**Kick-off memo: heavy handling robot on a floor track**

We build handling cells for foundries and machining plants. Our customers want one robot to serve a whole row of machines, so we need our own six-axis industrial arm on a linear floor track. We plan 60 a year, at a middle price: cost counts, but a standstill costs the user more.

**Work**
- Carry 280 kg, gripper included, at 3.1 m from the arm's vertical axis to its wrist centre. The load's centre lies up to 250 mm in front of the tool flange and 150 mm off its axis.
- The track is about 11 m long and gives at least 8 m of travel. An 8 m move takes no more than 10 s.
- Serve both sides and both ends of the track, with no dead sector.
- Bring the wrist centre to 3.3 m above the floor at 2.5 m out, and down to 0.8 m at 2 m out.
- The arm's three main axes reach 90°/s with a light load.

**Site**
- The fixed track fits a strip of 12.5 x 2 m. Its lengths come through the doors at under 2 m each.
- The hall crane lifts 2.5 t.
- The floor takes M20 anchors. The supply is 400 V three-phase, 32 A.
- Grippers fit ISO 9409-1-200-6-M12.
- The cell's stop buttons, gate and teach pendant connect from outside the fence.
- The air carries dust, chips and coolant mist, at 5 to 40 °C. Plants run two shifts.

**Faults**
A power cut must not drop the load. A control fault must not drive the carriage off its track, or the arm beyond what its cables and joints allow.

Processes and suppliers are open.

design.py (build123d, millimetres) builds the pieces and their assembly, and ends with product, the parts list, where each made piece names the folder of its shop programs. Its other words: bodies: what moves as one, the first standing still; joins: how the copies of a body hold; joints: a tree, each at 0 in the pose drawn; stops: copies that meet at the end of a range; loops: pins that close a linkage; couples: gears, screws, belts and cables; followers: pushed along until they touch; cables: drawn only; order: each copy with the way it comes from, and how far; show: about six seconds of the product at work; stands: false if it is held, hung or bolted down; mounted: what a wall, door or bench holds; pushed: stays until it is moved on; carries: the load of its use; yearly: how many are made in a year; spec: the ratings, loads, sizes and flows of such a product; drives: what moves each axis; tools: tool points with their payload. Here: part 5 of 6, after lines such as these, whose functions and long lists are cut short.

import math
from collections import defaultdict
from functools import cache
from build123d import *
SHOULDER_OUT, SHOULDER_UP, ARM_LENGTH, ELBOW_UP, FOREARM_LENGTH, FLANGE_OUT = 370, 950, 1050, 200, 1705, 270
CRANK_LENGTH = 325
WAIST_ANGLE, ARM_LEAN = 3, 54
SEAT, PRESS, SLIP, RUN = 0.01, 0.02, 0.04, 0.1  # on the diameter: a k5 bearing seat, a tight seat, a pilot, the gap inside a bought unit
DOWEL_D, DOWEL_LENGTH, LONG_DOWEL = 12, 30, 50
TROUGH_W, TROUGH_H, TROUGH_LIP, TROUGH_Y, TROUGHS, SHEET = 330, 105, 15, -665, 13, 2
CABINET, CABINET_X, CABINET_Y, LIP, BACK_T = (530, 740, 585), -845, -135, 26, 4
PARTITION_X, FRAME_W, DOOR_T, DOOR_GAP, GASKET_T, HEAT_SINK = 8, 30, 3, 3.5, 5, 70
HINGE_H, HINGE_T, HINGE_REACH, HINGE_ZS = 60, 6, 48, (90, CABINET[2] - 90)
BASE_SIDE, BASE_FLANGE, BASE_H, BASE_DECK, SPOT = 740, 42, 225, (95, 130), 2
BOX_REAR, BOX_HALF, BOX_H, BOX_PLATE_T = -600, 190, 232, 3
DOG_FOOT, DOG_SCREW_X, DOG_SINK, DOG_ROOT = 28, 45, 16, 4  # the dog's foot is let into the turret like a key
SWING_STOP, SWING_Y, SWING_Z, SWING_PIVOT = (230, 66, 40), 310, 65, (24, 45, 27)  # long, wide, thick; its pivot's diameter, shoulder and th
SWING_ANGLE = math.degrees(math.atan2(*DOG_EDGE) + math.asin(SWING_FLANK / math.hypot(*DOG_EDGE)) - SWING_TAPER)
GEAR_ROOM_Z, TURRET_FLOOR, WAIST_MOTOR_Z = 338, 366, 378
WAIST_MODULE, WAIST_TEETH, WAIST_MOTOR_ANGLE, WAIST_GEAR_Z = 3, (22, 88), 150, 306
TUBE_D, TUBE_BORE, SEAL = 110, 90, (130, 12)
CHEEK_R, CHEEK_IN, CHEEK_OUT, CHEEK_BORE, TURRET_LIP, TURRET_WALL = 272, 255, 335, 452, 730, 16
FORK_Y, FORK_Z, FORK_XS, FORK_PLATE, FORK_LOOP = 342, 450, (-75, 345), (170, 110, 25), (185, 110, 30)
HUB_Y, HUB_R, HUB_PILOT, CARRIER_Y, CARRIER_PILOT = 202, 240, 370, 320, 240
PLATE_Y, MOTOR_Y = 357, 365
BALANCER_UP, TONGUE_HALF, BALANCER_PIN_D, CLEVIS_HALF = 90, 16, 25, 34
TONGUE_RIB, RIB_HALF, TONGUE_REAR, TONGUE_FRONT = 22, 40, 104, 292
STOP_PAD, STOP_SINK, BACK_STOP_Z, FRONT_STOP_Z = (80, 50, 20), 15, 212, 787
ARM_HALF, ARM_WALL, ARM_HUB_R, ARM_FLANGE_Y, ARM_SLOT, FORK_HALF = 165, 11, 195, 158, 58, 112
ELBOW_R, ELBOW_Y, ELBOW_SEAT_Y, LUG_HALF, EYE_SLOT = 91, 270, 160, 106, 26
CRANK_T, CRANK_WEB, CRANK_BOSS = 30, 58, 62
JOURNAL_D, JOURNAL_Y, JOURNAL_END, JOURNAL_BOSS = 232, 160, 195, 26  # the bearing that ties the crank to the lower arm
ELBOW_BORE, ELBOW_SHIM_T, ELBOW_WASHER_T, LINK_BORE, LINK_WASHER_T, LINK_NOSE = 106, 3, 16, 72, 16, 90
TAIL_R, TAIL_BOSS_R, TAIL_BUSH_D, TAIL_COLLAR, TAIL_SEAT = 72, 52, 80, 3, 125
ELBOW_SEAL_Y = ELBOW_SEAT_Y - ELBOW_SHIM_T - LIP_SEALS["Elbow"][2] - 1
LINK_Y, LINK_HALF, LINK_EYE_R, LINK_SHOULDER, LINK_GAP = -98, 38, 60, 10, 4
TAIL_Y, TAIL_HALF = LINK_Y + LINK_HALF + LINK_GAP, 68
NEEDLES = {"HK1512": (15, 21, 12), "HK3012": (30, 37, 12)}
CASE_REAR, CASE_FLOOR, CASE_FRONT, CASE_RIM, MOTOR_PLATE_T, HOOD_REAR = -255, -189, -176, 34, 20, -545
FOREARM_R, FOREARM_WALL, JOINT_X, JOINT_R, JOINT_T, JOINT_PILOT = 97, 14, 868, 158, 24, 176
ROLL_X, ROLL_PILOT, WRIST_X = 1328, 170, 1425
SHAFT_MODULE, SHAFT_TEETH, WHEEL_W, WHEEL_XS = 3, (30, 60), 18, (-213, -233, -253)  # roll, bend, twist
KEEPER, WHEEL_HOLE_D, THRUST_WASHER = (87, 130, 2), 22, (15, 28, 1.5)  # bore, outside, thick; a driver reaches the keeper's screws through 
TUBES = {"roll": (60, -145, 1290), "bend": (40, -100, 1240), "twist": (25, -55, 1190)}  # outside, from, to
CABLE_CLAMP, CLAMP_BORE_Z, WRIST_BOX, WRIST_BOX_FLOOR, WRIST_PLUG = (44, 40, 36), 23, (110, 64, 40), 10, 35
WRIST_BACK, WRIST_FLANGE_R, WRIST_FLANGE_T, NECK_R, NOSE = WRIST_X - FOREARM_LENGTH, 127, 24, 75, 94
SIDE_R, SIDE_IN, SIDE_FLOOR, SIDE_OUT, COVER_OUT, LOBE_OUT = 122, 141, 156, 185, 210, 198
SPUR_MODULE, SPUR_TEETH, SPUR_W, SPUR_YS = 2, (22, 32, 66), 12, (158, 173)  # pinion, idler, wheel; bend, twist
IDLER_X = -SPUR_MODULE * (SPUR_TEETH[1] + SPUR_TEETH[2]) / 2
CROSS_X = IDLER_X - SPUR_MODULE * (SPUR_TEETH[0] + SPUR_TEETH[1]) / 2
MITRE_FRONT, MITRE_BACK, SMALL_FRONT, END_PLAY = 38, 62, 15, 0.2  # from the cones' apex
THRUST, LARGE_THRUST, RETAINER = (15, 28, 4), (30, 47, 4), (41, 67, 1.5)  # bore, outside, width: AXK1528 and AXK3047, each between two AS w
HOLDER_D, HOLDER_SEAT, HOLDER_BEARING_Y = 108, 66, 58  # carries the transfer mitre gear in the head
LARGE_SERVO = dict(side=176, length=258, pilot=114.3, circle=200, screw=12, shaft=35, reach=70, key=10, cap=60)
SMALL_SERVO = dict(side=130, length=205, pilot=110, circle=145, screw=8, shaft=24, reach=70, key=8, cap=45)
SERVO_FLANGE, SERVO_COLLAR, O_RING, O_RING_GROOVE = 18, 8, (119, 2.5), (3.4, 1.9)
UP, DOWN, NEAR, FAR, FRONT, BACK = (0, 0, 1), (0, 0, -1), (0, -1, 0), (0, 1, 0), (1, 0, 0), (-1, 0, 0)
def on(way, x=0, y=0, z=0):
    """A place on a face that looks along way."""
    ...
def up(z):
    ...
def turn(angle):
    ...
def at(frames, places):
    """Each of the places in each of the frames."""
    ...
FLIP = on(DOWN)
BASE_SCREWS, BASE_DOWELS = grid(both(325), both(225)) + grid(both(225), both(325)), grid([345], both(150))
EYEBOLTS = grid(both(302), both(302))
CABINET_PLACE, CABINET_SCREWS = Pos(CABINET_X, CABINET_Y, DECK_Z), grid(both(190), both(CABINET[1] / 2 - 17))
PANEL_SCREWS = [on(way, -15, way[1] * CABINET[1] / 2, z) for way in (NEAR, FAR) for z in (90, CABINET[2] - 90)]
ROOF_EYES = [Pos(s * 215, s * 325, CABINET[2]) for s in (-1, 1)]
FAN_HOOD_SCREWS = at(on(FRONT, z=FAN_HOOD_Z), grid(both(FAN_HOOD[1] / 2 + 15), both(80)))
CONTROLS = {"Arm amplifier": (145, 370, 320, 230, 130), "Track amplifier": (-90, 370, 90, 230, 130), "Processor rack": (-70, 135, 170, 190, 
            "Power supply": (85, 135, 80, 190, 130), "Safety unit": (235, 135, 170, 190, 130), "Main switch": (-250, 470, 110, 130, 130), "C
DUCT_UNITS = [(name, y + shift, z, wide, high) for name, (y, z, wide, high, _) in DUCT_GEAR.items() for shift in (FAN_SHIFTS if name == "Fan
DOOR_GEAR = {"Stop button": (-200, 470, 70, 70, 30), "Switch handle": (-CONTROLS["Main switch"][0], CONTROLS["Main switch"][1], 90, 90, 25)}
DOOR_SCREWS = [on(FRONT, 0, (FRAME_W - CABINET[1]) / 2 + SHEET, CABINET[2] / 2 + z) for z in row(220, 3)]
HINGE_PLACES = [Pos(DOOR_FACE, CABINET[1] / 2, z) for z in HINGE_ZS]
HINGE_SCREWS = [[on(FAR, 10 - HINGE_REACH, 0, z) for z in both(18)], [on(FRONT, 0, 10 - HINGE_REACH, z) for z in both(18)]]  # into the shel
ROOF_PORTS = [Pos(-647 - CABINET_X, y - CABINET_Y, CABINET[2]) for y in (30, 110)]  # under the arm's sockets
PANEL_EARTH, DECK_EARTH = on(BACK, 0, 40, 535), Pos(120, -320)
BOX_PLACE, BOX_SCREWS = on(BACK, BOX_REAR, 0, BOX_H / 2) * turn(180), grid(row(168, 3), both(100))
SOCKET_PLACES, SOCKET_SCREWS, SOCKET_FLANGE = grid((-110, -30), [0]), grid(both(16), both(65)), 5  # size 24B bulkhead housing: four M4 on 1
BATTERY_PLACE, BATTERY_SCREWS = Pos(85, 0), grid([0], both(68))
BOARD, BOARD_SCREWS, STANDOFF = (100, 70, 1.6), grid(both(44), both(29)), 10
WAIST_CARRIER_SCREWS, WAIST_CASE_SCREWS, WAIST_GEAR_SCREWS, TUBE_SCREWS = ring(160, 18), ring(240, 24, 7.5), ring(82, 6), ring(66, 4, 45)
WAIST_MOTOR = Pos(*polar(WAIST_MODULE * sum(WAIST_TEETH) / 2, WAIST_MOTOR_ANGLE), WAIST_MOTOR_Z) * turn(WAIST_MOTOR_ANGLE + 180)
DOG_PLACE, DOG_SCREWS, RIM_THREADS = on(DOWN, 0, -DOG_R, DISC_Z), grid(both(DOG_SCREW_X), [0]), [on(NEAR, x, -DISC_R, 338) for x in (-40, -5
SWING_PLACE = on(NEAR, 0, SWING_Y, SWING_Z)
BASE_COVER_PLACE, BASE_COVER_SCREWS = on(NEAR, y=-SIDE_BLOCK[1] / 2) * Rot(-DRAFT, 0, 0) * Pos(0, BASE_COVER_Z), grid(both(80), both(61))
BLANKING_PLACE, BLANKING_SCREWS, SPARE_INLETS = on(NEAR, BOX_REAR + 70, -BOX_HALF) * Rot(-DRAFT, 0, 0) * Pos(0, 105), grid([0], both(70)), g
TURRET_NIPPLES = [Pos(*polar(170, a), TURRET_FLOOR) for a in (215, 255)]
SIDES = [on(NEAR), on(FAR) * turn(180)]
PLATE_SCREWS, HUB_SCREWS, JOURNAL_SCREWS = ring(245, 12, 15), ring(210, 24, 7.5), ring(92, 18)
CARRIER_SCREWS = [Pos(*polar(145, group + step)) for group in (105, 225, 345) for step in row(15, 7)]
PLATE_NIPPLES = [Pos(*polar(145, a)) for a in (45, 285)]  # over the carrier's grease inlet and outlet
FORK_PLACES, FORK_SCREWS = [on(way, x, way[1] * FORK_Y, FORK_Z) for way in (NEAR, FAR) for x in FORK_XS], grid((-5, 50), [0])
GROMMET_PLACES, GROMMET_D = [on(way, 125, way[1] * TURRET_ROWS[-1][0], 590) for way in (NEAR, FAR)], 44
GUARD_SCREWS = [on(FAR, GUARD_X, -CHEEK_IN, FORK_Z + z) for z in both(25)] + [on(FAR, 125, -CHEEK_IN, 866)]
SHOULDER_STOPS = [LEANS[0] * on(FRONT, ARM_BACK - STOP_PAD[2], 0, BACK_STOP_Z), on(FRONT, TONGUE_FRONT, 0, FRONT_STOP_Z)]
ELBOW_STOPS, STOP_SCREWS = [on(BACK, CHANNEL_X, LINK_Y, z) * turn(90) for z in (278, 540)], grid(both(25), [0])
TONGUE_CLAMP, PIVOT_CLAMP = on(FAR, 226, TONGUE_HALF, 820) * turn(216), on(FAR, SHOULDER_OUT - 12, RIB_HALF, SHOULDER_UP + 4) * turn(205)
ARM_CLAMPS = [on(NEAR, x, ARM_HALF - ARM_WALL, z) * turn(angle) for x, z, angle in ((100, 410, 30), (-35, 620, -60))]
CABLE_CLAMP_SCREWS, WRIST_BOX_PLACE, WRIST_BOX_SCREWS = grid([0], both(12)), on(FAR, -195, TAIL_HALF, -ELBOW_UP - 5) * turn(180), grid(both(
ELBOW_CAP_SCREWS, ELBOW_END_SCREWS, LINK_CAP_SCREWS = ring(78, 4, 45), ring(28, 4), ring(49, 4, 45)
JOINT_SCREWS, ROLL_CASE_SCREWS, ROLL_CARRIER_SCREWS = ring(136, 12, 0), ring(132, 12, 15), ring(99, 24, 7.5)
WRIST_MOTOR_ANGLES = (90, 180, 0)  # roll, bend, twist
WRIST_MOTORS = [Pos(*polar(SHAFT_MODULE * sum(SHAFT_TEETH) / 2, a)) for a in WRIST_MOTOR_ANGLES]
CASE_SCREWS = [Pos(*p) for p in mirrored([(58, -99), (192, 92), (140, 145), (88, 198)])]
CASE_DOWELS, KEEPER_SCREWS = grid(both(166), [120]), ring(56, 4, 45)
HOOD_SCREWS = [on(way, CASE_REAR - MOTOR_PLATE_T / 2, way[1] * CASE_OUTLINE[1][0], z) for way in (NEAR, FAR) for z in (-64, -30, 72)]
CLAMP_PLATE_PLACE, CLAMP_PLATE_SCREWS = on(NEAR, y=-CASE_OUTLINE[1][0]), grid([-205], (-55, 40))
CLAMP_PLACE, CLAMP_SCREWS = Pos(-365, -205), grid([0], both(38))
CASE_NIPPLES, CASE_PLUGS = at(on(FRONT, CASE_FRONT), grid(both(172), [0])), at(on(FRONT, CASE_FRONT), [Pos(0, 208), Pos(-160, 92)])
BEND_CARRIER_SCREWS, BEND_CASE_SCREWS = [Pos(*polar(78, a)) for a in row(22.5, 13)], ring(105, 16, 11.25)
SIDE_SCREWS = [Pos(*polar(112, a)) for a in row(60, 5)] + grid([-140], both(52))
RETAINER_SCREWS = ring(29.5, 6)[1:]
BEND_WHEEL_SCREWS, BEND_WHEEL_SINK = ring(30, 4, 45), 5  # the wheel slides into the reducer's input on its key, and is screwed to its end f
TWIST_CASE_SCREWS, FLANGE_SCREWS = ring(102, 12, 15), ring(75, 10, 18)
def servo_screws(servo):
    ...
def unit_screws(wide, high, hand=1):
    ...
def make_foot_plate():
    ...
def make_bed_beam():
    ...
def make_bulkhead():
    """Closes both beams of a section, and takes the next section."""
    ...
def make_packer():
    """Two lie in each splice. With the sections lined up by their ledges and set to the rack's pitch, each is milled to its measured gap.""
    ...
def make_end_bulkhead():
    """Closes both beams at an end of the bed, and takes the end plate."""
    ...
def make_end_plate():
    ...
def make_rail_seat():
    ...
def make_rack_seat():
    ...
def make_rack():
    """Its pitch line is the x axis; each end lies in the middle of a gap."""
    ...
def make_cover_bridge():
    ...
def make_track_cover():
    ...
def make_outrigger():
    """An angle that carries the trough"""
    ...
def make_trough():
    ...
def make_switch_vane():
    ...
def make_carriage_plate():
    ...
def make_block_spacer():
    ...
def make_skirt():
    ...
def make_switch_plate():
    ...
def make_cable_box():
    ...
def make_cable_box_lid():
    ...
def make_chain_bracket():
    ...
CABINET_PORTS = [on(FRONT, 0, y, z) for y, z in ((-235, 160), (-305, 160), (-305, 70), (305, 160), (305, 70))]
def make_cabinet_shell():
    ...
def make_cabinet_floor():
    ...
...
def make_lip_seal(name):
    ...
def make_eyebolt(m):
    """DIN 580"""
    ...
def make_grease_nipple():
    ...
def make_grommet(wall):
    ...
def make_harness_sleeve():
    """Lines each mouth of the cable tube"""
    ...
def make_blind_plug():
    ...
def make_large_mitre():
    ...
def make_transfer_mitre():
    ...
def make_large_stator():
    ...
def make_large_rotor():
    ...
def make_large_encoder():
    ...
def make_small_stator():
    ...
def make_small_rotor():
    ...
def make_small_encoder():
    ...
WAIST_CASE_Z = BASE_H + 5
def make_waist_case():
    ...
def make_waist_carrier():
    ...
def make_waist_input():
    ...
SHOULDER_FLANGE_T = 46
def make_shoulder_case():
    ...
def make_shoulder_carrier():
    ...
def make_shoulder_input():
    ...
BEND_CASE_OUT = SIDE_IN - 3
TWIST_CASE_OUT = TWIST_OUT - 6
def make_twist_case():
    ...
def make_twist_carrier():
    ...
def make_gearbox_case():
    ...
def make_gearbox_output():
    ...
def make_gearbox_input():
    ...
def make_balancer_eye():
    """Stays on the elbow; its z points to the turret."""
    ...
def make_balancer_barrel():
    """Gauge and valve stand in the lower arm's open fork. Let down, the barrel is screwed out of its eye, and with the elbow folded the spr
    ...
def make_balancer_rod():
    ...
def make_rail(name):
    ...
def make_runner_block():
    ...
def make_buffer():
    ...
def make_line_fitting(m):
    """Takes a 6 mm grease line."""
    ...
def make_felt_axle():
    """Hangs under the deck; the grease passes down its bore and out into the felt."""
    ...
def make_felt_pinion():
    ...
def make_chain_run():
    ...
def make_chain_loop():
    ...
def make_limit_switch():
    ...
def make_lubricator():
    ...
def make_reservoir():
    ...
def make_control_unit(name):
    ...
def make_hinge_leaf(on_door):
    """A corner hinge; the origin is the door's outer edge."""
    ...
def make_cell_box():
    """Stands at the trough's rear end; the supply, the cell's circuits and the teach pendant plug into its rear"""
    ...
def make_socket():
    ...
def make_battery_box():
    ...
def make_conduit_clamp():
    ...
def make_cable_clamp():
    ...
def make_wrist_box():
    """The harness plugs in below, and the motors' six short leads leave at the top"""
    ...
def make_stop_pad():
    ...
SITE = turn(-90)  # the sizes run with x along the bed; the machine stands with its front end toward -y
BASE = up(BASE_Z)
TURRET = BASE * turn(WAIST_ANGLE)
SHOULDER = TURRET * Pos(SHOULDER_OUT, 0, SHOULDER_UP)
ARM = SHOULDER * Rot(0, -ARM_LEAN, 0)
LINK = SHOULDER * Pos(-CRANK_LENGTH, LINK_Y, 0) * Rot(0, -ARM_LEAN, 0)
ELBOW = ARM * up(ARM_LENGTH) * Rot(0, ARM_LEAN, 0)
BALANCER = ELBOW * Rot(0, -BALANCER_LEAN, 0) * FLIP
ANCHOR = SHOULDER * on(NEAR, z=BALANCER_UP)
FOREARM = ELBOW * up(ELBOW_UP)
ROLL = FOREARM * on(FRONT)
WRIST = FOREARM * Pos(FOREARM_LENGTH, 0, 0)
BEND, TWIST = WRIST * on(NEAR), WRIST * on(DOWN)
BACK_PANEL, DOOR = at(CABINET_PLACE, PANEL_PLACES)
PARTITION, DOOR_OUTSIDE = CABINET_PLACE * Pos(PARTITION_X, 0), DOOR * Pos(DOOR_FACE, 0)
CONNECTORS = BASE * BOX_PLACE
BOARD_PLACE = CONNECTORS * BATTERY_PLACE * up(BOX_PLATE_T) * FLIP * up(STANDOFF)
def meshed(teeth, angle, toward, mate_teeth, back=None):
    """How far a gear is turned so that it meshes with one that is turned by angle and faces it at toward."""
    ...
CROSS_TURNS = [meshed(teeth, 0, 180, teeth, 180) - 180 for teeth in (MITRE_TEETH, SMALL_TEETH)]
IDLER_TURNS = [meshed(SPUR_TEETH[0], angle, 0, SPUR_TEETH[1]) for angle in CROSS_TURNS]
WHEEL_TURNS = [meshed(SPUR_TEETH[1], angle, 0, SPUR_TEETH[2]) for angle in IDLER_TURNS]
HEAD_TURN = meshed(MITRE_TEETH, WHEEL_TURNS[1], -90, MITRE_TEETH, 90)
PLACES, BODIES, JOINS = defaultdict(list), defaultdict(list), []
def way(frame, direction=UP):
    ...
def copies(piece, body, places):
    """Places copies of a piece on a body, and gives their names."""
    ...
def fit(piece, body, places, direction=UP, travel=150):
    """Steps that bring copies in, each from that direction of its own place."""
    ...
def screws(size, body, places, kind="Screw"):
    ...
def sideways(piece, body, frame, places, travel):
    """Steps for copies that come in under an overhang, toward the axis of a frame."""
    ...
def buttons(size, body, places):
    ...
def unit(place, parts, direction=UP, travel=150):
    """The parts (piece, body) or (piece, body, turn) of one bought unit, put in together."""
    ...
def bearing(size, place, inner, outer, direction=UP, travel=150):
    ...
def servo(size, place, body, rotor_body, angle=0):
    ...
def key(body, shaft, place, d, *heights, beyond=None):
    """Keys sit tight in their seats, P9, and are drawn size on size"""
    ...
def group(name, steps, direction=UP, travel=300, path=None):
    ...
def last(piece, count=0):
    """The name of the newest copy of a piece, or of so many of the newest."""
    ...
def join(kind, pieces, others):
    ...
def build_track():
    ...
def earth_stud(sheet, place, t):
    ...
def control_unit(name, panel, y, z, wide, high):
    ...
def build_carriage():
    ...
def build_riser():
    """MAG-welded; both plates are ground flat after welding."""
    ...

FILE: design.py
def build_cabinet():
    """Floor, partition and door frame are TIG-welded into the shell all round."""
    hinges = at(DOOR, HINGE_PLACES)
    shell = fit("Cabinet shell", "carriage", CABINET_PLACE)
    for piece, place, direction in (("Cabinet floor", CABINET_PLACE, DOWN), ("Cabinet partition", PARTITION, FRONT), ("Door frame", DOOR, FRONT)):
        shell += fit(piece, "carriage", place, direction, 300)
        join("weld", piece, "Cabinet shell")
    shell += earth_stud("Cabinet partition", PARTITION * PANEL_EARTH, BACK_T)
    shell += fit("Clinch nut", "carriage", at(at(hinges, HINGE_SCREWS[0]), [FLIP * up(SHEET)]), travel=60)
    join("press", last("Clinch nut", 4), "Cabinet shell")
    steps = fit("Earth lug", "carriage", CABINET_PLACE * DECK_EARTH) + buttons("M6x12", "carriage", CABINET_PLACE * DECK_EARTH * up(LUG_T))
    steps += group("cabinet shell", shell) + buttons("M8x16", "carriage", at(CABINET_PLACE * up(SHEET), CABINET_SCREWS))
    eyes = at(CABINET_PLACE, ROOF_EYES)
    steps += fit("Eyebolt M8", "carriage", eyes) + fit("Nut M8", "carriage", at(eyes, [FLIP * up(SHEET)]), travel=15)
    steps += fit("Panel grommet", "carriage", at(CABINET_PLACE, ROOF_PORTS))
    join("press", last("Panel grommet", len(ROOF_PORTS)), "Cabinet shell")
    for name, (y, z, wide, high, _) in CONTROLS.items():
        steps += control_unit(name, PARTITION, y, z, wide, high)
    back = fit("Cabinet back", "carriage", BACK_PANEL) + earth_stud("Cabinet back", BACK_PANEL * PANEL_EARTH, BACK_T)
    for name, *size in DUCT_UNITS:
        back += control_unit(name, BACK_PANEL, *size)
    back += fit("Panel grommet", "carriage", at(BACK_PANEL, CABINET_PORTS))
    join("press", last("Panel grommet", len(CABINET_PORTS)), "Cabinet back")
    back += fit("Fan hood", "carriage", BACK_PANEL, FRONT) + buttons("M4x8", "carriage", at(at(BACK_PANEL, FAN_HOOD_SCREWS), [up(SHEET)]))
    steps += group("back panel", back, FRONT, 250) + buttons("M4x8", "carriage", at(BACK_PANEL, PANEL_SCREWS))
    door = fit("Cabinet door", "carriage", DOOR) + earth_stud("Cabinet door", DOOR_OUTSIDE * PANEL_EARTH, DOOR_T)
    for name, (y, z, wide, high, _) in DOOR_GEAR.items():
        place = DOOR_OUTSIDE * on(FRONT, 0, y, z)
        door += fit(name, "carriage", place) + buttons("M6x10", "carriage", at(at(place, unit_screws(wide, high)), [FLIP * up(DOOR_T)]))
    steps += fit("Door gasket", "carriage", DOOR, FRONT) + group("door", door, BACK, 100) + buttons("M5x12", "carriage", at(DOOR_OUTSIDE, DOOR_SCREWS))
    join("glue", "Door gasket", "Door frame")
    for place in hinges:
        steps += unit(place, [("Hinge foot", "carriage"), ("Hinge leaf", "carriage")], FRONT)
    return steps + buttons("M4x12", "carriage", at(at(hinges, HINGE_SCREWS[0] + HINGE_SCREWS[1]), [up(HINGE_T)]))


def build_waist():
    gear = TURRET * up(WAIST_GEAR_Z)
    reducer = unit(TURRET, [("Waist case", "turret"), ("Waist carrier", "carriage", -WAIST_ANGLE), ("Waist input", "waist gear")])
    reducer += fit("Waist gear", "waist gear", gear) + screws("M8x25", "waist gear", at(gear * up(15), WAIST_GEAR_SCREWS))
    waist = fit("Turret", "turret", TURRET) + group("waist reducer", reducer, DOWN)
    waist += screws("M12x70", "turret", at(TURRET * on(DOWN, z=WAIST_CASE_Z + 20), WAIST_CASE_SCREWS))
    waist += fit("Waist dog", "turret", TURRET * DOG_PLACE) + screws("M16x35", "turret", at(TURRET * DOG_PLACE * up(-DOG_SINK), DOG_SCREWS))
    deck = BASE * up(BASE_DECK[0] + SPOT)
    pivot, cover = BASE * SWING_PLACE, BASE * BASE_COVER_PLACE
    base = fit("Base", "carriage", BASE) + fit("Swing stop", "swing stop", pivot * up(0.5) * turn(-SWING_ANGLE), FAR, 260)
    for piece, place in (("Washer M24", pivot * up(SWING_PIVOT[1] - 4)), ("Shoulder screw", pivot)):
        base += [{"put": copies(piece, "carriage", place), "path": [way(pivot, (0, 0, 80)), [0, 0, -120]]}]
    base += fit("Base cover", "carriage", cover) + buttons("M6x12", "carriage", at(cover * up(BOX_PLATE_T), BASE_COVER_SCREWS))
    base += fit("Blanking plate", "carriage", BASE * BLANKING_PLACE) + buttons("M6x12", "carriage", at(BASE * BLANKING_PLACE * up(BOX_PLATE_T), BLANKING_SCREWS))
    waist += group("base", base, DOWN, 150) + screws("M16x60", "carriage", at(deck * FLIP, WAIST_CARRIER_SCREWS))
    waist += fit("Cable tube", "carriage", deck, DOWN, 400) + screws("M6x20", "carriage", at(deck * FLIP * up(8), TUBE_SCREWS))
    waist += fit("Waist seal", "turret", TURRET * up(WAIST_MOTOR_Z - SEAL[1]))
    join("press", "Waist seal", "Turret")
    waist += fit("Harness sleeve", "carriage", [deck * up(TUBE_LENGTH), deck * FLIP * up(8)])
    join("press", last("Harness sleeve", 2), "Cable tube")
    outside = CONNECTORS * up(BOX_PLATE_T)
    panel = fit("Connector plate", "carriage", CONNECTORS) + fit("Standoff", "carriage", at(BOARD_PLACE * up(-STANDOFF), BOARD_SCREWS), DOWN)
    join("press", last("Standoff", 4), "Connector plate")
    panel += fit("Socket", "carriage", at(outside, SOCKET_PLACES)) + fit("Battery box", "carriage", outside * BATTERY_PLACE)
    panel += buttons("M6x10", "carriage", at(at(CONNECTORS * BATTERY_PLACE, BATTERY_SCREWS), [FLIP]))
    panel += screws("M4x10", "carriage", at(at(outside * up(SOCKET_FLANGE), SOCKET_PLACES), SOCKET_SCREWS))
    panel += fit("Battery board", "carriage", BOARD_PLACE) + screws("M3x6", "carriage", at(BOARD_PLACE * up(BOARD[2]), BOARD_SCREWS))
    waist += group("connector panel", panel, BACK, 60) + buttons("M6x12", "carriage", at(outside, BOX_SCREWS))
    steps = fit("Dowel", "carriage", at(BASE * up(-15), BASE_DOWELS))
    join("press", last("Dowel", 2), "Riser top")
    steps += group("waist", waist) + sideways("Screw M20x50", "carriage", BASE * up(BASE_FLANGE - 15), BASE_SCREWS, 66)
    steps += sideways("Eyebolt M20", "carriage", BASE * up(BASE_FLANGE), [p * turn(a) for p, a in zip(EYEBOLTS, (-20, 45, -20, 45))], 31)
    motor, angle = TURRET * WAIST_MOTOR, meshed(WAIST_TEETH[1], -WAIST_MOTOR_ANGLE, 0, WAIST_TEETH[0], 0)
    pinion = motor * turn(angle) * up(-LARGE_SERVO["reach"])
    drive = servo("Large", motor, "turret", "waist rotor", angle) + fit("Waist pinion", "waist rotor", pinion, DOWN)
    drive += fit("Shaft washer", "waist rotor", pinion * FLIP) + screws("M8x20", "waist rotor", pinion * FLIP * up(4))
    steps += fit("O-ring", "turret", motor * up(O_RING_Z)) + group("waist motor", drive, travel=900)
    steps += screws("M12x35", "turret", at(motor * up(SERVO_FLANGE), servo_screws(LARGE_SERVO))) + fit("Grease nipple", "turret", at(TURRET, TURRET_NIPPLES))
    steps += fit("Grommet", "turret", at(TURRET, GROMMET_PLACES))
    join("press", last("Grommet", 2), "Turret")
    steps += fit("Motor guard", "turret", TURRET, travel=400) + buttons("M8x16", "turret", at(at(TURRET, GUARD_SCREWS), [up(GUARD_T)]))
    for k, place in enumerate(at(TURRET, FORK_PLACES)):
        loop = place * Pos(FORK_LOOP[2] + 6 - FORK_PLATE[0] / 2, 0, FORK_PLATE[2]) * Rot(0, -90, 0)
        steps += group(f"fork pocket {k + 1}", fit("Fork plate", "turret", place) + fit("Fork loop", "turret", loop, FRONT), way(place))
        join("weld", "Fork loop", "Fork plate")
    return steps + screws("M16x50", "turret", at(at(TURRET, FORK_PLACES), at(up(FORK_PLATE[2]), FORK_SCREWS)))


O_RING_Z = O_RING[1] / 2 - O_RING_GROOVE[1]


def link_pivot(eye, body, pin, seat):
    """The pin draws the bearing's inner ring and a spacer against its seat, with 160 kN."""
    foot = eye * up(-2 * LINK_HALF - LINK_GAP - seat)
    steps = fit(pin, body, foot) + fit("Link washer", body, foot * FLIP, travel=80) + screws("M20x50", body, foot * FLIP * up(LINK_WASHER_T))
    return steps + fit("Link cap", "rear link", eye, travel=30) + screws("M6x20", "rear link", at(eye * up(6), LINK_CAP_SCREWS))


def hub_bearing(side):
    """Its outer ring floats in the crank; the two reducers locate crank and arm along the axis."""
    steps = fit("Hub journal", "lower arm", side) + bearing("1844", side * up(HUB_BEARING_Y), "lower arm", "crank")
    join("press", "Inner ring 1844", "Hub journal")
    return group("hub bearing", steps, way(side)) + screws("M12x40", "lower arm", at(side * up(JOURNAL_END - 13), JOURNAL_SCREWS))


def stop_pads(body, places):
    return fit("Stop pad", body, places) + buttons("M8x16", body, at(places, at(up(STOP_PAD[2] - STOP_SINK), STOP_SCREWS)))


def build_shoulder():
    eyes = at(LINK, LINK_EYES)
    linkage = fit("Rear link", "rear link", LINK)
    for eye, body in zip(eyes, ("crank", "forearm")):
        linkage += fit("Link seal", "rear link", eye * up(1 - 2 * LINK_HALF), DOWN)
        join("press", "Link seal", "Rear link")
        linkage += bearing("33010 pair", eye * up(LINK_SHOULDER - 2 * LINK_HALF), body, "rear link") + fit("Link spacer", body, eye * up(-2 * LINK_HALF - LINK_GAP), DOWN)
    linkage += fit("Crank", "crank", SHOULDER * SIDES[0]) + link_pivot(eyes[0], "crank", "Crank pin", CRANK_BOSS)
    clamp, pivot_clamp, clamps = TURRET * TONGUE_CLAMP, TURRET * PIVOT_CLAMP, at(ARM, ARM_CLAMPS)
    steps = stop_pads("turret", at(TURRET, SHOULDER_STOPS)) + fit("Cable clamp", "turret", clamp, travel=400)
    steps += screws("M6x40", "turret", at(clamp * FLIP * up(2 * TONGUE_HALF), CABLE_CLAMP_SCREWS))
    arm = fit("Lower arm", "lower arm", ARM) + stop_pads("lower arm", at(ARM, ELBOW_STOPS))
    # The harness is lowered through the fork with its clamps on, and these are screwed from outside
    arm += [{"put": [name], "path": [way(ARM, (40 - place.position.X, -80, 0)), way(ARM, (0, 0, 900))]} for name, place in zip(copies("Cable clamp", "lower arm", clamps), ARM_CLAMPS)]
    arm += screws("M6x20", "lower arm", at(clamps, at(FLIP * up(ARM_WALL), CABLE_CLAMP_SCREWS)))
    steps += group("lower arm", arm, way(TURRET, (0.26, 0, 0.966)), 700)
    steps += fit("Cable clamp", "turret", pivot_clamp, travel=400) + screws("M6x65", "turret", at(pivot_clamp * FLIP * up(RIB_HALF + TONGUE_HALF), CABLE_CLAMP_SCREWS))
    for side, body, name, lean in zip(at(SHOULDER, SIDES)[::-1], ("lower arm", "crank"), ("Shoulder", "Elbow"), (-ARM_LEAN, 0)):
        motor = f"{name.lower()} rotor"
        steps += group("linkage", linkage, way(TURRET, BACK), 900) + hub_bearing(ARM * SIDES[0]) if body == "crank" else []
        steps += unit(side, [(f"{name} case", body, lean), (f"{name} carrier", "turret"), (f"{name} input", motor)], travel=200)
        steps += screws("M12x70", body, at(side * turn(lean) * up(HUB_Y + SHOULDER_FLANGE_T), HUB_SCREWS)) + fit("Shoulder plate", "turret", side)
        steps += screws("M16x50", "turret", at(side * up(PLATE_Y - SPOT), PLATE_SCREWS)) + screws("M16x60", "turret", at(side * up(PLATE_Y - SPOT), CARRIER_SCREWS))
        steps += fit("Grease nipple", "turret", at(side * up(PLATE_Y), PLATE_NIPPLES)) + fit("O-ring", "turret", side * up(MOTOR_Y + O_RING_Z))
        steps += servo("Large", side * up(MOTOR_Y), "turret", motor) + screws("M12x35", "turret", at(side * up(MOTOR_Y + SERVO_FLANGE), servo_screws(LARGE_SERVO)))
    # The gas spring goes in empty, and is charged once the elbow shaft is home; its pin and circlip come through the hub's slot
    steps += unit(BALANCER, [("Balancer barrel", "balancer barrel"), ("Balancer eye", "balancer barrel"), ("Balancer rod", "balancer rod")], DOWN, 1200)
    for piece, z, out, across in (("Balancer pin", 0, -80, 80), ("Circlip 25", PIN_GRIP, 8, -40)):
        steps += [{"put": copies(piece, "turret", ANCHOR * FLIP * up(z)), "path": [way(TURRET, move) for move in ((0, out, 0), (85, 0, -25), (0, across, 0), (200, 0, -130))]}]
    return steps

def build_elbow():
    sides = at(ARM * up(ARM_LENGTH), SIDES)
    box = FOREARM * WRIST_BOX_PLACE
    forearm = fit("Forearm", "forearm", FOREARM) + fit("Tail bush", "forearm", ELBOW * on(FAR, -CRANK_LENGTH, TAIL_Y), DOWN)
    forearm += fit("Elbow bush", "forearm", sides)
    join("press", last("Tail bush", 1) + last("Elbow bush", 2), "Forearm")
    forearm += fit("Wrist box", "forearm", box) + screws("M6x20", "forearm", at(box * up(WRIST_BOX_FLOOR), WRIST_BOX_SCREWS))
    steps = fit("Elbow spacer", "forearm", sides[0], travel=320) + group("forearm", forearm, way(TURRET, (0.5, 0, 0.866)), 450)
    steps += fit("Elbow shaft", "forearm", sides[0], travel=550) + fit("Elbow sleeve", "forearm", sides, travel=200)
    steps += fit("Elbow shim", "forearm", at(sides, [up(ELBOW_SEAT_Y)]))
    steps += fit("Elbow seal", "lower arm", at(sides, [up(ELBOW_SEAL_Y)]))
    join("press", last("Elbow seal", 2), "Lower arm")
    for side, end in zip(sides, (sides[0], sides[0] * FLIP)):
        steps += bearing("33017", side * up(ELBOW_SEAT_Y), "forearm", "lower arm") + fit("Elbow washer", "forearm", end * up(ELBOW_END))
        steps += screws("M10x40", "forearm", at(end * up(ELBOW_END + ELBOW_WASHER_T), ELBOW_END_SCREWS))
        steps += fit("Elbow cap", "lower arm", side * up(ELBOW_Y)) + screws("M8x25", "lower arm", at(side * up(ELBOW_Y + 10), ELBOW_CAP_SCREWS))
    return steps + link_pivot(LINK * LINK_EYES[1], "forearm", "Tail pin", TAIL_SEAT)


def welded_tube(name):
    """TIG-welded on a mandrel, and the beads dressed flush; it floats on its two greased splines."""
    (_, start, end), body, piece = TUBES[name], f"{name} shaft", name.capitalize()
    steps = fit(f"{piece} tube", body, ROLL)
    if name == "bend":
        steps += fit("Steady bush", body, ROLL * up((start + end) / 2), travel=700)
        join("glue", "Steady bush", "Bend tube")  # retaining compound
    steps += fit(f"{piece} coupling", body, [ROLL * up(start), ROLL * up(end) * FLIP], DOWN)
    join("weld", last(f"{piece} coupling", 2), f"{piece} tube")
    return group(f"{name} tube", steps, way(ROLL), 1500)


def build_forearm():
    keeper = ROLL * up(CASE_FLOOR) * FLIP
    shafts = fit("Roll wheel", "roll shaft", ROLL) + fit("Bearing keeper", "forearm", keeper, DOWN) + bearing("6012 pair", ROLL * up(CASE_FLOOR), "roll shaft", "forearm")
    shafts += fit("Circlip 60", "roll shaft", ROLL * up(ROLL_CLIP_X))
    join("press", "Inner ring 6012 pair", "Roll wheel")
    join("press", "Outer ring 6012 pair", "Forearm")
    shafts += needles("roll shaft", "Roll wheel", ROLL, THRUST_FLOOR + 1, STUB_ENDS["roll"][0], "HK3012")
    for name, x in zip(("bend", "twist"), WHEEL_XS[1:]):
        body, piece = f"{name} shaft", f"{name.capitalize()} spindle"
        spindle = fit(piece, body, ROLL) + key(body, piece, ROLL, 30, x + WHEEL_W / 2) + fit("Shaft wheel", body, ROLL * up(x), DOWN if name == "bend" else UP, 250)
        join("press", "Shaft wheel", piece)
        if name == "bend":
            spindle += fit("Needle bearing HK1512", body, ROLL * up(STUB_ENDS[name][0] - NEEDLES["HK1512"][2]))
            join("press", "Needle bearing HK1512", piece)
        spindle += fit("Large thrust bearing", body, ROLL * up(WHEEL_XS[0] - END_PLAY), travel=250) if name == "bend" else fit("Thrust washer", body, ROLL * up(TWIST_SHOULDER), travel=250)
        shafts += group(f"{name} spindle", spindle, way(ROLL, DOWN))
    shafts += welded_tube("twist") + welded_tube("bend") + welded_tube("roll")
    shafts += bearing("6002", ROLL * up(CASE_REAR - 9), "twist shaft", "forearm", DOWN)
    join("press", "Inner ring 6002", "Twist spindle")
    plate = FOREARM * MOTOR_PLATE
    steps = group("wrist shafts", shafts, way(ROLL, DOWN), 1600) + fit("Button screw M5x12", "forearm", at(keeper * up(KEEPER[2]), KEEPER_SCREWS))
    steps += fit("Dowel", "forearm", at(plate * up(-MOTOR_PLATE_T - 17), CASE_DOWELS))
    join("press", last("Dowel", 2), "Forearm")
    steps += fit("Motor plate", "forearm", plate) + screws("M10x30", "forearm", at(plate * up(-11), CASE_SCREWS)) + fit("O-ring", "forearm", at(plate * up(O_RING_Z), WRIST_MOTORS))
    for name, pinion, place, toward in zip(("roll", "bend", "twist"), PINIONS, WRIST_MOTORS, WRIST_MOTOR_ANGLES):
        body, angle = f"{name} rotor", meshed(SHAFT_TEETH[1], 0, toward, SHAFT_TEETH[0])
        motor, shaft = wrist_motor(place), ROLL * place * turn(angle)
        drive = servo("Small", motor, "forearm", body, -angle - WRIST_MOTOR_TURN) + fit(f"{pinion} pinion", body, shaft)
        drive += fit("Shaft washer", body, shaft * up(PINION_END)) + screws("M8x20", body, shaft * up(PINION_END + 4))
        steps += group(f"{name} motor", drive, way(plate), 150) + screws("M8x30", "forearm", at(motor * up(SERVO_FLANGE), servo_screws(SMALL_SERVO)))
    hood = fit("Motor hood", "forearm", FOREARM) + fit("Hood back", "forearm", ROLL * up(HOOD_REAR), DOWN)
    join("weld", "Hood back", "Motor hood")
    steps += group("motor hood", hood, way(plate), 320) + buttons("M4x8", "forearm", at(FOREARM, HOOD_SCREWS))
    side = FOREARM * CLAMP_PLATE_PLACE
    clamp = fit("Clamp plate", "forearm", side) + fit("Conduit clamp", "forearm", side * CLAMP_PLACE * up(CLAMP_PLATE_T)) + buttons("M8x20", "forearm", at(side * CLAMP_PLACE * FLIP, CLAMP_SCREWS))
    steps += group("conduit clamp", clamp, way(side)) + buttons("M8x20", "forearm", at(side * up(CLAMP_PLATE_T), CLAMP_PLATE_SCREWS))
    steps += fit("Grease nipple", "forearm", at(FOREARM, CASE_NIPPLES)) + screws("M8x12", "forearm", at(FOREARM, CASE_PLUGS))
    return steps + fit("Extension", "forearm", ROLL, travel=450) + sideways("Screw M12x45", "forearm", ROLL * up(JOINT_X + EXTENSION_T), JOINT_SCREWS, 46)


WRIST_MOTOR_TURN = 180


def wrist_motor(place):
    return ROLL * place * up(CASE_REAR - MOTOR_PLATE_T) * FLIP * turn(WRIST_MOTOR_TURN)


def mitre(size, body, place, shaft, direction=DOWN, travel=40):
    """The large ones slide on a spline, the small ones on a key; retaining compound takes up the play and holds them along the shaft."""
    steps = fit(f"{size} mitre gear", body, place, direction, travel)
    JOINS.append([last(f"{size} mitre gear"), f"{shaft}-1", "glue"])
    return steps


def needles(body, shaft, place, start, end, size="HK1512"):
    piece = f"Needle bearing {size}"
    steps = fit(piece, body, place * up(start), DOWN) + fit(piece, body, place * up(end - NEEDLES[size][2]))
    join("press", last(piece, 2), shaft)
    return steps


def shaft_bearing(place, body, shaft, housing_body, housing, direction=UP):
    steps = bearing("6906", place, body, housing_body, direction)
    join("press", "Inner ring 6906", shaft)
    JOINS.extend([[last("Outer ring 6906"), f"{housing}-1", "press"]] if housing else [])
    return steps


def build_head():
    shaft = TWIST * turn(HEAD_TURN)
    steps = fit("Wrist head", "head", WRIST) + fit("Set screw M6x10", "head", WRIST * HEAD_DRAIN * up(-1), travel=15)
    steps += [{"put": mitre("Large", "head shaft", shaft, "Head shaft")[0]["put"], "path": [way(WRIST, (0, 0, 45)), way(WRIST, (0, -160, 0))]}]
    spindle = fit("Head shaft", "head shaft", shaft) + shaft_bearing(shaft * up(MITRE_BACK), "head shaft", "Head shaft", "head", "Wrist head", DOWN)
    steps += group("head shaft", spindle, way(TWIST)) + fit("Head spacer", "head", TWIST)
    steps += unit(TWIST, [("Twist case", "head"), ("Twist carrier", "flange"), ("Twist input", "head shaft", HEAD_TURN)])
    steps += screws("M8x50", "head", at(TWIST * up(TWIST_CASE_OUT - 9), TWIST_CASE_SCREWS))
    steps += fit("Tool flange", "flange", TWIST) + screws("M10x30", "flange", at(TWIST * up(FLANGE_OUT - 11), FLANGE_SCREWS))
    holder = fit("Gear holder", "head", BEND) + bearing("6908", BEND * up(HOLDER_BEARING_Y), "twist wheel", "head", DOWN)
    holder += fit("Transfer mitre gear", "twist wheel", BEND * turn(WHEEL_TURNS[1]), DOWN)
    for piece, seat in (("Outer ring 6908", "Gear holder"), ("Inner ring 6908", "Transfer mitre gear"), ("Gear holder", "Wrist head")):
        join("press", piece, seat)
    steps += group("gear holder", holder, way(BEND))
    steps += unit(BEND, [("Bend case", "head"), ("Bend carrier", "wrist"), ("Bend input", "bend wheel", WHEEL_TURNS[0])])
    return steps + screws("M8x50", "head", at(BEND * up(BEND_CASE_OUT - 10), BEND_CASE_SCREWS))


def build_side_gears():
    idler, (wheel, transfer) = BEND * Pos(IDLER_X, 0), (BEND * turn(angle) for angle in WHEEL_TURNS)
    idlers = fit("Idler stud", "wrist", idler)
    for name, angle, y in list(zip(("bend", "twist"), IDLER_TURNS, SPUR_YS))[::-1]:
        place, body = idler * turn(angle) * up(y), f"{name} idler"
        idlers += group(body, fit("Idler", body, place) + fit("Needle bearing HK1512", body, place), way(BEND, DOWN), 60)
        join("press", "Needle bearing HK1512", "Idler")
    sleeve = fit("Bend wheel", "bend wheel", wheel) + needles("bend wheel", "Bend wheel", wheel, SLEEVE_END, SPUR_YS[0] + SPUR_W, "HK3012")
    steps = fit("Transfer shaft", "twist wheel", transfer, travel=200) + group("bend wheel", sleeve + key("bend wheel", "Bend wheel", wheel, 50, BEND_KEY), way(BEND))
    steps += screws("M4x30", "bend wheel", at(wheel * up(SPUR_YS[0] + SPUR_W - BEND_WHEEL_SINK), BEND_WHEEL_SCREWS))
    steps += key("twist wheel", "Transfer shaft", transfer, 30, TWIST_KEY, beyond=[way(BEND, (0, 0, 60))])
    steps += group("idlers", idlers, way(BEND), 60) + fit("Twist wheel", "twist wheel", transfer)
    for piece, seat in (("Idler stud", "Wrist body"), ("Twist wheel", "Transfer shaft")):
        join("press", piece, seat)
    return steps


def build_wrist():
    bend, twist = (BEND * Pos(CROSS_X, 0) * turn(angle) for angle in CROSS_TURNS)
    apex, through_neck = ROLL * up(CROSS) * FLIP, [way(WRIST, (0, 24, 0)), way(WRIST, (-220, 0, 0))]
    retainer, behind_mitre = BEND * Pos(CROSS_X, 0, SIDE_FLOOR), up(MITRE_FRONT - THRUST[2])
    steps = fit("Wrist body", "wrist", WRIST) + group("head", build_head(), path=[way(WRIST, (0, 2.5, 0)), way(WRIST, (300, 0, 0))])
    steps += screws("M8x30", "wrist", at(BEND * up(SIDE_FLOOR), BEND_CARRIER_SCREWS))
    steps += [{"put": mitre("Large", "bend cross", bend, "Bend cross shaft")[0]["put"], "path": [way(WRIST, (0, 45, 0)), way(WRIST, (-220, 0, 0))]}]
    cross = fit("Bend cross shaft", "bend cross", bend) + needles("bend cross", "Bend cross shaft", bend, MITRE_FRONT, SPUR_YS[0] + SPUR_W)
    cross += fit("Bearing retainer", "wrist", retainer, DOWN)
    cross += shaft_bearing(bend * up(SIDE_FLOOR - 9), "bend cross", "Bend cross shaft", "wrist", "Wrist body", DOWN) + fit("Cross spacer", "wrist", bend, DOWN)
    cross += shaft_bearing(bend * up(MITRE_BACK), "bend cross", "Bend cross shaft", "wrist", None, DOWN)
    steps += group("cross shaft", cross, way(BEND)) + screws("M4x10", "wrist", at(retainer * up(RETAINER[2]), RETAINER_SCREWS)) + build_side_gears()
    steps += fit("Twist cross shaft", "twist cross", twist, travel=200) + [{"put": copies("Thrust bearing", "twist cross", twist * behind_mitre), "path": through_neck}]
    steps += key("twist cross", "Twist cross shaft", twist, 15, SMALL_KEY, beyond=through_neck)
    steps += [{"put": mitre("Small", "twist cross", twist, "Twist cross shaft")[0]["put"], "path": through_neck}]
    cartridge = fit("Bend input shaft", "bend shaft", ROLL) + needles("bend shaft", "Bend input shaft", ROLL, STUB_ENDS["bend"][1], CROSS - MITRE_FRONT)
    cartridge += shaft_bearing(ROLL * up(WRIST_X), "bend shaft", "Bend input shaft", "wrist", None) + fit("Bearing cartridge", "wrist", ROLL)
    cartridge += shaft_bearing(ROLL * up(CARTRIDGE_END - 9), "bend shaft", "Bend input shaft", "wrist", None)
    cartridge += mitre("Large", "bend shaft", apex, "Bend input shaft")
    cartridge += fit("Twist input shaft", "twist shaft", ROLL, DOWN, 400) + fit("Thrust bearing", "twist shaft", apex * behind_mitre, DOWN)
    cartridge += key("twist shaft", "Twist input shaft", ROLL, 15, CROSS - SMALL_KEY, beyond=[way(ROLL, (0, 0, 100))])
    cartridge += mitre("Small", "twist shaft", apex, "Twist input shaft") + fit("Twist collar", "twist shaft", ROLL * up(STUB_ENDS["bend"][1] - RUN), DOWN)
    join("glue", "Twist collar", "Twist input shaft")
    steps += group("input shafts", cartridge, way(ROLL, DOWN))
    steps += fit("Wrist cover", "wrist", BEND) + screws("M8x20", "wrist", at(BEND * up(SIDE_OUT + COVER_FLANGE_T), SIDE_SCREWS)) + fit("Grease nipple", "wrist", BEND * up(COVER_OUT))
    steps += fit("Grease nipple", "wrist", WRIST * NECK_INLET * up(-SPOT)) + fit("Set screw M10x12", "wrist", WRIST * NECK_DRAIN * up(-1), travel=15)
    whole = unit(ROLL, [("Roll case", "forearm"), ("Roll carrier", "wrist"), ("Roll input", "roll shaft")])
    whole += sideways("Screw M10x40", "forearm", ROLL * on(DOWN, z=ROLL_X - EXTENSION_T), ROLL_CASE_SCREWS, 41) + group("wrist", steps, way(ROLL))
    # Six of this ring lie under the web, with 46 or more over their heads, and take a short bit in a torque wrench
    return whole + sideways("Screw M10x40", "wrist", ROLL * up(WRIST_X + WRIST_FLANGE_T), ROLL_CARRIER_SCREWS, 41)


# Cap screws are class 12.9, and every screw and plug goes in with thread locker. The machined faces that close a grease room
# (reducer flanges, cable tube, motor plate, wrist cover) get a film of flange sealant, which isn't drawn
ORDER = build_track() + build_carriage() + build_cabinet() + build_riser() + build_waist() + build_shoulder() + build_elbow() + build_forearm() + build_wrist()


def placed(piece, shape):
    return [SITE * place * shape for place in PLACES[piece]]


if __name__ == "__main__":
    assembly = Compound(children=[
        *placed("Bulkhead", make_bulkhead()),  # Bulkhead
        *placed("End bulkhead", make_end_bulkhead()),  # End bulkhead
        *placed("Packer", make_packer()),  # Packer
        *placed("Bed beam", make_bed_beam()),  # Bed beam
        *placed("Foot plate", make_foot_plate()),  # Foot plate
        *placed("Rail seat", make_rail_seat()),  # Rail seat
        *placed("Rack seat", make_rack_seat()),  # Rack seat
        *placed("Cover bridge", make_cover_bridge()),  # Cover bridge
        *placed("Outrigger", make_outrigger()),  # Outrigger
        *placed("Switch vane", make_switch_vane()),  # Switch vane
        *placed("Rack", make_rack()),  # Rack
        *placed("Track cover", make_track_cover()),  # Track cover
        *placed("Trough", make_trough()),  # Trough
        *placed("End plate", make_end_plate()),  # End plate
        *placed("Block spacer", make_block_spacer()),  # Block spacer
        *placed("Carriage plate", make_carriage_plate()),  # Carriage plate
        *placed("Track pinion", make_track_pinion()),  # Track pinion
        *placed("Shaft washer", make_shaft_washer()),  # Shaft washer
        *placed("Skirt", make_skirt()),  # Skirt
        *placed("Switch plate", make_switch_plate()),  # Switch plate
        *placed("Cable box", make_cable_box()),  # Cable box
        *placed("Cable box lid", make_cable_box_lid()),  # Cable box lid
        *placed("Cabinet shell", make_cabinet_shell()),  # Cabinet shell
        *placed("Cabinet floor", make_cabinet_floor()),  # Cabinet floor
        *placed("Cabinet partition", make_cabinet_partition()),  # Cabinet partition
        *placed("Door frame", make_door_frame()),  # Door frame
        *placed("Cabinet back", make_cabinet_back()),  # Cabinet back
        *placed("Cabinet door", make_cabinet_door()),  # Cabinet door
        *placed("Fan hood", make_fan_hood()),  # Fan hood
        *placed("Riser foot", make_riser_foot()),  # Riser foot
        *placed("Riser post", make_riser_post()),  # Riser post
        *placed("Riser girder", make_riser_girder()),  # Riser girder
        *placed("Riser top", make_riser_top()),  # Riser top
        *placed("Chain bracket", make_chain_bracket()),  # Chain bracket
        *placed("Waist gear", make_waist_gear()),  # Waist gear
        *placed("Turret", make_turret()),  # Turret
        *placed("Waist dog", make_waist_dog()),  # Waist dog
        *placed("Swing stop", make_swing_stop()),  # Swing stop
        *placed("Base cover", make_base_cover()),  # Base cover
        *placed("Blanking plate", make_blanking_plate()),  # Blanking plate
        *placed("Base", make_base()),  # Base
        *placed("Cable tube", make_cable_tube()),  # Cable tube
        *placed("Connector plate", make_connector_plate()),  # Connector plate
        *placed("Battery board", make_battery_board()),  # Battery board
        *placed("Waist pinion", make_waist_pinion()),  # Waist pinion
        *placed("Motor guard", make_motor_guard()),  # Motor guard
        *placed("Fork plate", make_fork_plate()),  # Fork plate
        *placed("Fork loop", make_fork_loop()),  # Fork loop
        *placed("Rear link", make_rear_link()),  # Rear link
        *placed("Link spacer", make_link_spacer()),  # Link spacer
        *placed("Crank", make_crank()),  # Crank
        *placed("Crank pin", make_crank_pin()),  # Crank pin
        *placed("Link washer", make_link_washer()),  # Link washer
        *placed("Link cap", make_link_cap()),  # Link cap
        *placed("Lower arm", make_lower_arm()),  # Lower arm
        *placed("Balancer pin", make_balancer_pin()),  # Balancer pin
        *placed("Shoulder plate", make_shoulder_plate()),  # Shoulder plate
        *placed("Hub journal", make_hub_journal()),  # Hub journal
        *placed("Forearm", make_forearm()),  # Forearm
        *placed("Elbow shaft", make_elbow_shaft()),  # Elbow shaft
        *placed("Elbow bush", make_elbow_bush()),  # Elbow bush
        *placed("Elbow spacer", make_elbow_spacer()),  # Elbow spacer
        *placed("Elbow sleeve", make_elbow_sleeve()),  # Elbow sleeve
        *placed("Elbow shim", make_elbow_shim()),  # Elbow shim
        *placed("Elbow washer", make_elbow_washer()),  # Elbow washer
        *placed("Elbow cap", make_elbow_cap()),  # Elbow cap
        *placed("Tail pin", make_tail_pin()),  # Tail pin
        *placed("Tail bush", make_tail_bush()),  # Tail bush
        *placed("Roll wheel", make_roll_wheel()),  # Roll wheel
        *placed("Bend spindle", make_bend_spindle()),  # Bend spindle
        *placed("Shaft wheel", make_shaft_wheel()),  # Shaft wheel
        *placed("Twist spindle", make_twist_spindle()),  # Twist spindle
        *placed("Twist tube", make_twist_tube()),  # Twist tube
        *placed("Steady bush", make_steady_bush()),  # Steady bush
        *placed("Bend tube", make_bend_tube()),  # Bend tube
        *placed("Roll tube", make_roll_tube()),  # Roll tube
        *placed("Twist coupling", make_twist_coupling()),  # Twist coupling
        *placed("Bend coupling", make_bend_coupling()),  # Bend coupling
        *placed("Roll coupling", make_roll_coupling()),  # Roll coupling
        *placed("Motor plate", make_motor_plate()),  # Motor plate
        *placed("End pinion", make_end_pinion()),  # End pinion
        *placed("Middle pinion", make_middle_pinion()),  # Middle pinion
        *placed("Rear pinion", make_rear_pinion()),  # Rear pinion
        *placed("Bearing keeper", make_bearing_keeper()),  # Bearing keeper
        *placed("Motor hood", make_motor_hood()),  # Motor hood
        *placed("Hood back", make_hood_back()),  # Hood back
        *placed("Clamp plate", make_clamp_plate()),  # Clamp plate
        *placed("Extension", make_extension()),  # Extension
        *placed("Wrist body", make_wrist_body()),  # Wrist body
        *placed("Wrist head", make_wrist_head()),  # Wrist head
        *placed("Head shaft", make_head_shaft()),  # Head shaft
        *placed("Head spacer", make_head_spacer()),  # Head spacer
        *placed("Gear holder", make_gear_holder()),  # Gear holder
        *placed("Tool flange", make_tool_flange()),  # Tool flange
        *placed("Bend cross shaft", make_bend_cross_shaft()),  # Bend cross shaft
        *placed("Cross spacer", make_cross_spacer()),  # Cross spacer
        *placed("Bearing retainer", make_bearing_retainer()),  # Bearing retainer
        *placed("Idler stud", make_idler_stud()),  # Idler stud
        *placed("Idler", make_idler()),  # Idler
        *placed("Transfer shaft", make_transfer_shaft()),  # Transfer shaft
        *placed("Bend wheel", make_bend_wheel()),  # Bend wheel
        *placed("Twist wheel", make_twist_wheel()),  # Twist wheel
        *placed("Twist cross shaft", make_twist_cross_shaft()),  # Twist cross shaft
        *placed("Bend input shaft", make_bend_input_shaft()),  # Bend input shaft
        *placed("Bearing cartridge", make_bearing_cartridge()),  # Bearing cartridge
        *placed("Twist input shaft", make_twist_input_shaft()),  # Twist input shaft
        *placed("Twist collar", make_twist_collar()),  # Twist collar
        *placed("Wrist cover", make_wrist_cover()),  # Wrist cover
        *placed("Dowel", make_dowel(DOWEL_LENGTH)),  # Dowel
        *placed("Long dowel", make_dowel(LONG_DOWEL)),  # Long dowel
        *placed("Circlip 25", make_circlip(25)),  # Circlip 25
        *placed("Circlip 60", make_circlip(60)),  # Circlip 60
        *placed("Rail", make_rail("Rail")),  # Rail
        *placed("Front rail", make_rail("Front rail")),  # Front rail
        *placed("Rear rail", make_rail("Rear rail")),  # Rear rail
        *placed("Runner block", make_runner_block()),  # Runner block
        *placed("Washer M20", make_washer(20)),  # Washer M20
        *placed("Washer M24", make_washer(24)),  # Washer M24
        *placed("Shoulder screw", make_shoulder_screw()),  # Shoulder screw
        *placed("Hex bolt M20x50", make_hex_bolt(20, 50)),  # Hex bolt M20x50
        *placed("Hex bolt M12x60", make_hex_bolt(12, 60)),  # Hex bolt M12x60
        *placed("Buffer", make_buffer()),  # Buffer
        *placed("Line fitting M6", make_line_fitting(6)),  # Line fitting M6
        *placed("Line fitting M10", make_line_fitting(10)),  # Line fitting M10
        *placed("Felt axle", make_felt_axle()),  # Felt axle
        *placed("Felt pinion", make_felt_pinion()),  # Felt pinion
        *placed("Gearbox case", make_gearbox_case()),  # Gearbox case
        *placed("Gearbox output", make_gearbox_output()),  # Gearbox output
        *placed("Gearbox input", make_gearbox_input()),  # Gearbox input
        *placed("Large stator", make_large_stator()),  # Large stator
        *placed("Large rotor", make_large_rotor()),  # Large rotor
        *placed("Large encoder", make_large_encoder()),  # Large encoder
        *placed("Limit switch", make_limit_switch()),  # Limit switch
        *placed("Clinch nut", make_clinch_nut()),  # Clinch nut
        *placed("Blind plug", make_blind_plug()),  # Blind plug
        *placed("Earth stud", make_earth_stud()),  # Earth stud
        *placed("Earth lug", make_earth_lug()),  # Earth lug
        *placed("Nut M6", make_nut(6)),  # Nut M6
        *placed("Eyebolt M8", make_eyebolt(8)),  # Eyebolt M8
        *placed("Nut M8", make_nut(8)),  # Nut M8
        *placed("Nut M12", make_nut(12)),  # Nut M12
        *placed("Panel grommet", make_grommet(BACK_T)),  # Panel grommet
        *placed("Arm amplifier", make_control_unit("Arm amplifier")),  # Arm amplifier
        *placed("Track amplifier", make_control_unit("Track amplifier")),  # Track amplifier
        *placed("Processor rack", make_control_unit("Processor rack")),  # Processor rack
        *placed("Power supply", make_control_unit("Power supply")),  # Power supply
        *placed("Safety unit", make_control_unit("Safety unit")),  # Safety unit
        *placed("Fan", make_control_unit("Fan")),  # Fan
        *placed("Braking resistor", make_control_unit("Braking resistor")),  # Braking resistor
        *placed("Stop button", make_control_unit("Stop button")),  # Stop button
        *placed("Main switch", make_control_unit("Main switch")),  # Main switch
        *placed("Switch handle", make_control_unit("Switch handle")),  # Switch handle
        *placed("Cable entry", make_control_unit("Cable entry")),  # Cable entry
        *placed("Door gasket", make_door_gasket()),  # Door gasket
        *placed("Hinge foot", make_hinge_leaf(False)),  # Hinge foot
        *placed("Hinge leaf", make_hinge_leaf(True)),  # Hinge leaf
        *placed("Cell box", make_cell_box()),  # Cell box
        *placed("Lubricator", make_lubricator()),  # Lubricator
        *placed("Reservoir", make_reservoir()),  # Reservoir
        *placed("Chain run", make_chain_run()),  # Chain run
        *placed("Chain loop", make_chain_loop()),  # Chain loop
        *placed("Waist case", make_waist_case()),  # Waist case
        *placed("Waist carrier", make_waist_carrier()),  # Waist carrier
        *placed("Waist input", make_waist_input()),  # Waist input
        *placed("Waist seal", make_lip_seal("Waist")),  # Waist seal
        *placed("Harness sleeve", make_harness_sleeve()),  # Harness sleeve
        *placed("Standoff", make_standoff()),  # Standoff
        *placed("Socket", make_socket()),  # Socket
        *placed("Battery box", make_battery_box()),  # Battery box
        *placed("Eyebolt M20", make_eyebolt(20)),  # Eyebolt M20
        *placed("O-ring", make_o_ring()),  # O-ring
        *placed("Grease nipple", make_grease_nipple()),  # Grease nipple
        *placed("Grommet", make_grommet(TURRET_WALL)),  # Grommet
        *placed("Link seal", make_lip_seal("Link")),  # Link seal
        *placed("Inner ring 33010 pair", make_ring("33010 pair", False)),  # Inner ring 33010 pair
        *placed("Outer ring 33010 pair", make_ring("33010 pair", True)),  # Outer ring 33010 pair
        *placed("Balancer barrel", make_balancer_barrel()),  # Balancer barrel
        *placed("Balancer rod", make_balancer_rod()),  # Balancer rod
        *placed("Balancer eye", make_balancer_eye()),  # Balancer eye
        *placed("Shoulder case", make_shoulder_case()),  # Shoulder case
        *placed("Shoulder carrier", make_shoulder_carrier()),  # Shoulder carrier
        *placed("Shoulder input", make_shoulder_input()),  # Shoulder input
        *placed("Inner ring 1844", make_ring("1844", False)),  # Inner ring 1844
        *placed("Outer ring 1844", make_ring("1844", True)),  # Outer ring 1844
        *placed("Elbow case", make_shoulder_case()),  # Elbow case
        *placed("Elbow carrier", make_shoulder_carrier()),  # Elbow carrier
        *placed("Elbow input", make_shoulder_input()),  # Elbow input
        *placed("Elbow seal", make_lip_seal("Elbow")),  # Elbow seal

        *placed("Inner ring 33017", make_ring("33017", False)),  # Inner ring 33017
        *placed("Outer ring 33017", make_ring("33017", True)),  # Outer ring 33017
        *placed("Inner ring 6012 pair", make_ring("6012 pair", False)),  # Inner ring 6012 pair
        *placed("Outer ring 6012 pair", make_ring("6012 pair", True)),  # Outer ring 6012 pair
        *placed("Needle bearing HK3012", make_needle_bearing("HK3012")),  # Needle bearing HK3012
        *placed("Needle bearing HK1512", make_needle_bearing("HK1512")),  # Needle bearing HK1512
        *placed("Key 5", make_key(15)),  # Key 5
        *placed("Key 8", make_key(30)),  # Key 8
        *placed("Key 14", make_key(50)),  # Key 14
        *placed("Thrust bearing", make_thrust_bearing(THRUST)),  # Thrust bearing
        *placed("Large thrust bearing", make_thrust_bearing(LARGE_THRUST)),  # Large thrust bearing
        *placed("Thrust washer", make_thrust_bearing(THRUST_WASHER)),  # Thrust washer
        *placed("Inner ring 6002", make_ring("6002", False)),  # Inner ring 6002
        *placed("Outer ring 6002", make_ring("6002", True)),  # Outer ring 6002
        *placed("Small stator", make_small_stator()),  # Small stator
        *placed("Small rotor", make_small_rotor()),  # Small rotor
        *placed("Small encoder", make_small_encoder()),  # Small encoder
        *placed("Conduit clamp", make_conduit_clamp()),  # Conduit clamp
        *placed("Cable clamp", make_cable_clamp()),  # Cable clamp
        *placed("Wrist box", make_wrist_box()),  # Wrist box
        *placed("Stop pad", make_stop_pad()),  # Stop pad
        *placed("Large mitre gear", make_large_mitre()),  # Large mitre gear
        *placed("Transfer mitre gear", make_transfer_mitre()),  # Transfer mitre gear
        *placed("Inner ring 6908", make_ring("6908", False)),  # Inner ring 6908
        *placed("Outer ring 6908", make_ring("6908", True)),  # Outer ring 6908
        *placed("Inner ring 6906", make_ring("6906", False)),  # Inner ring 6906
        *placed("Outer ring 6906", make_ring("6906", True)),  # Outer ring 6906
        *placed("Twist case", make_twist_case()),  # Twist case
        *placed("Twist carrier", make_twist_carrier()),  # Twist carrier
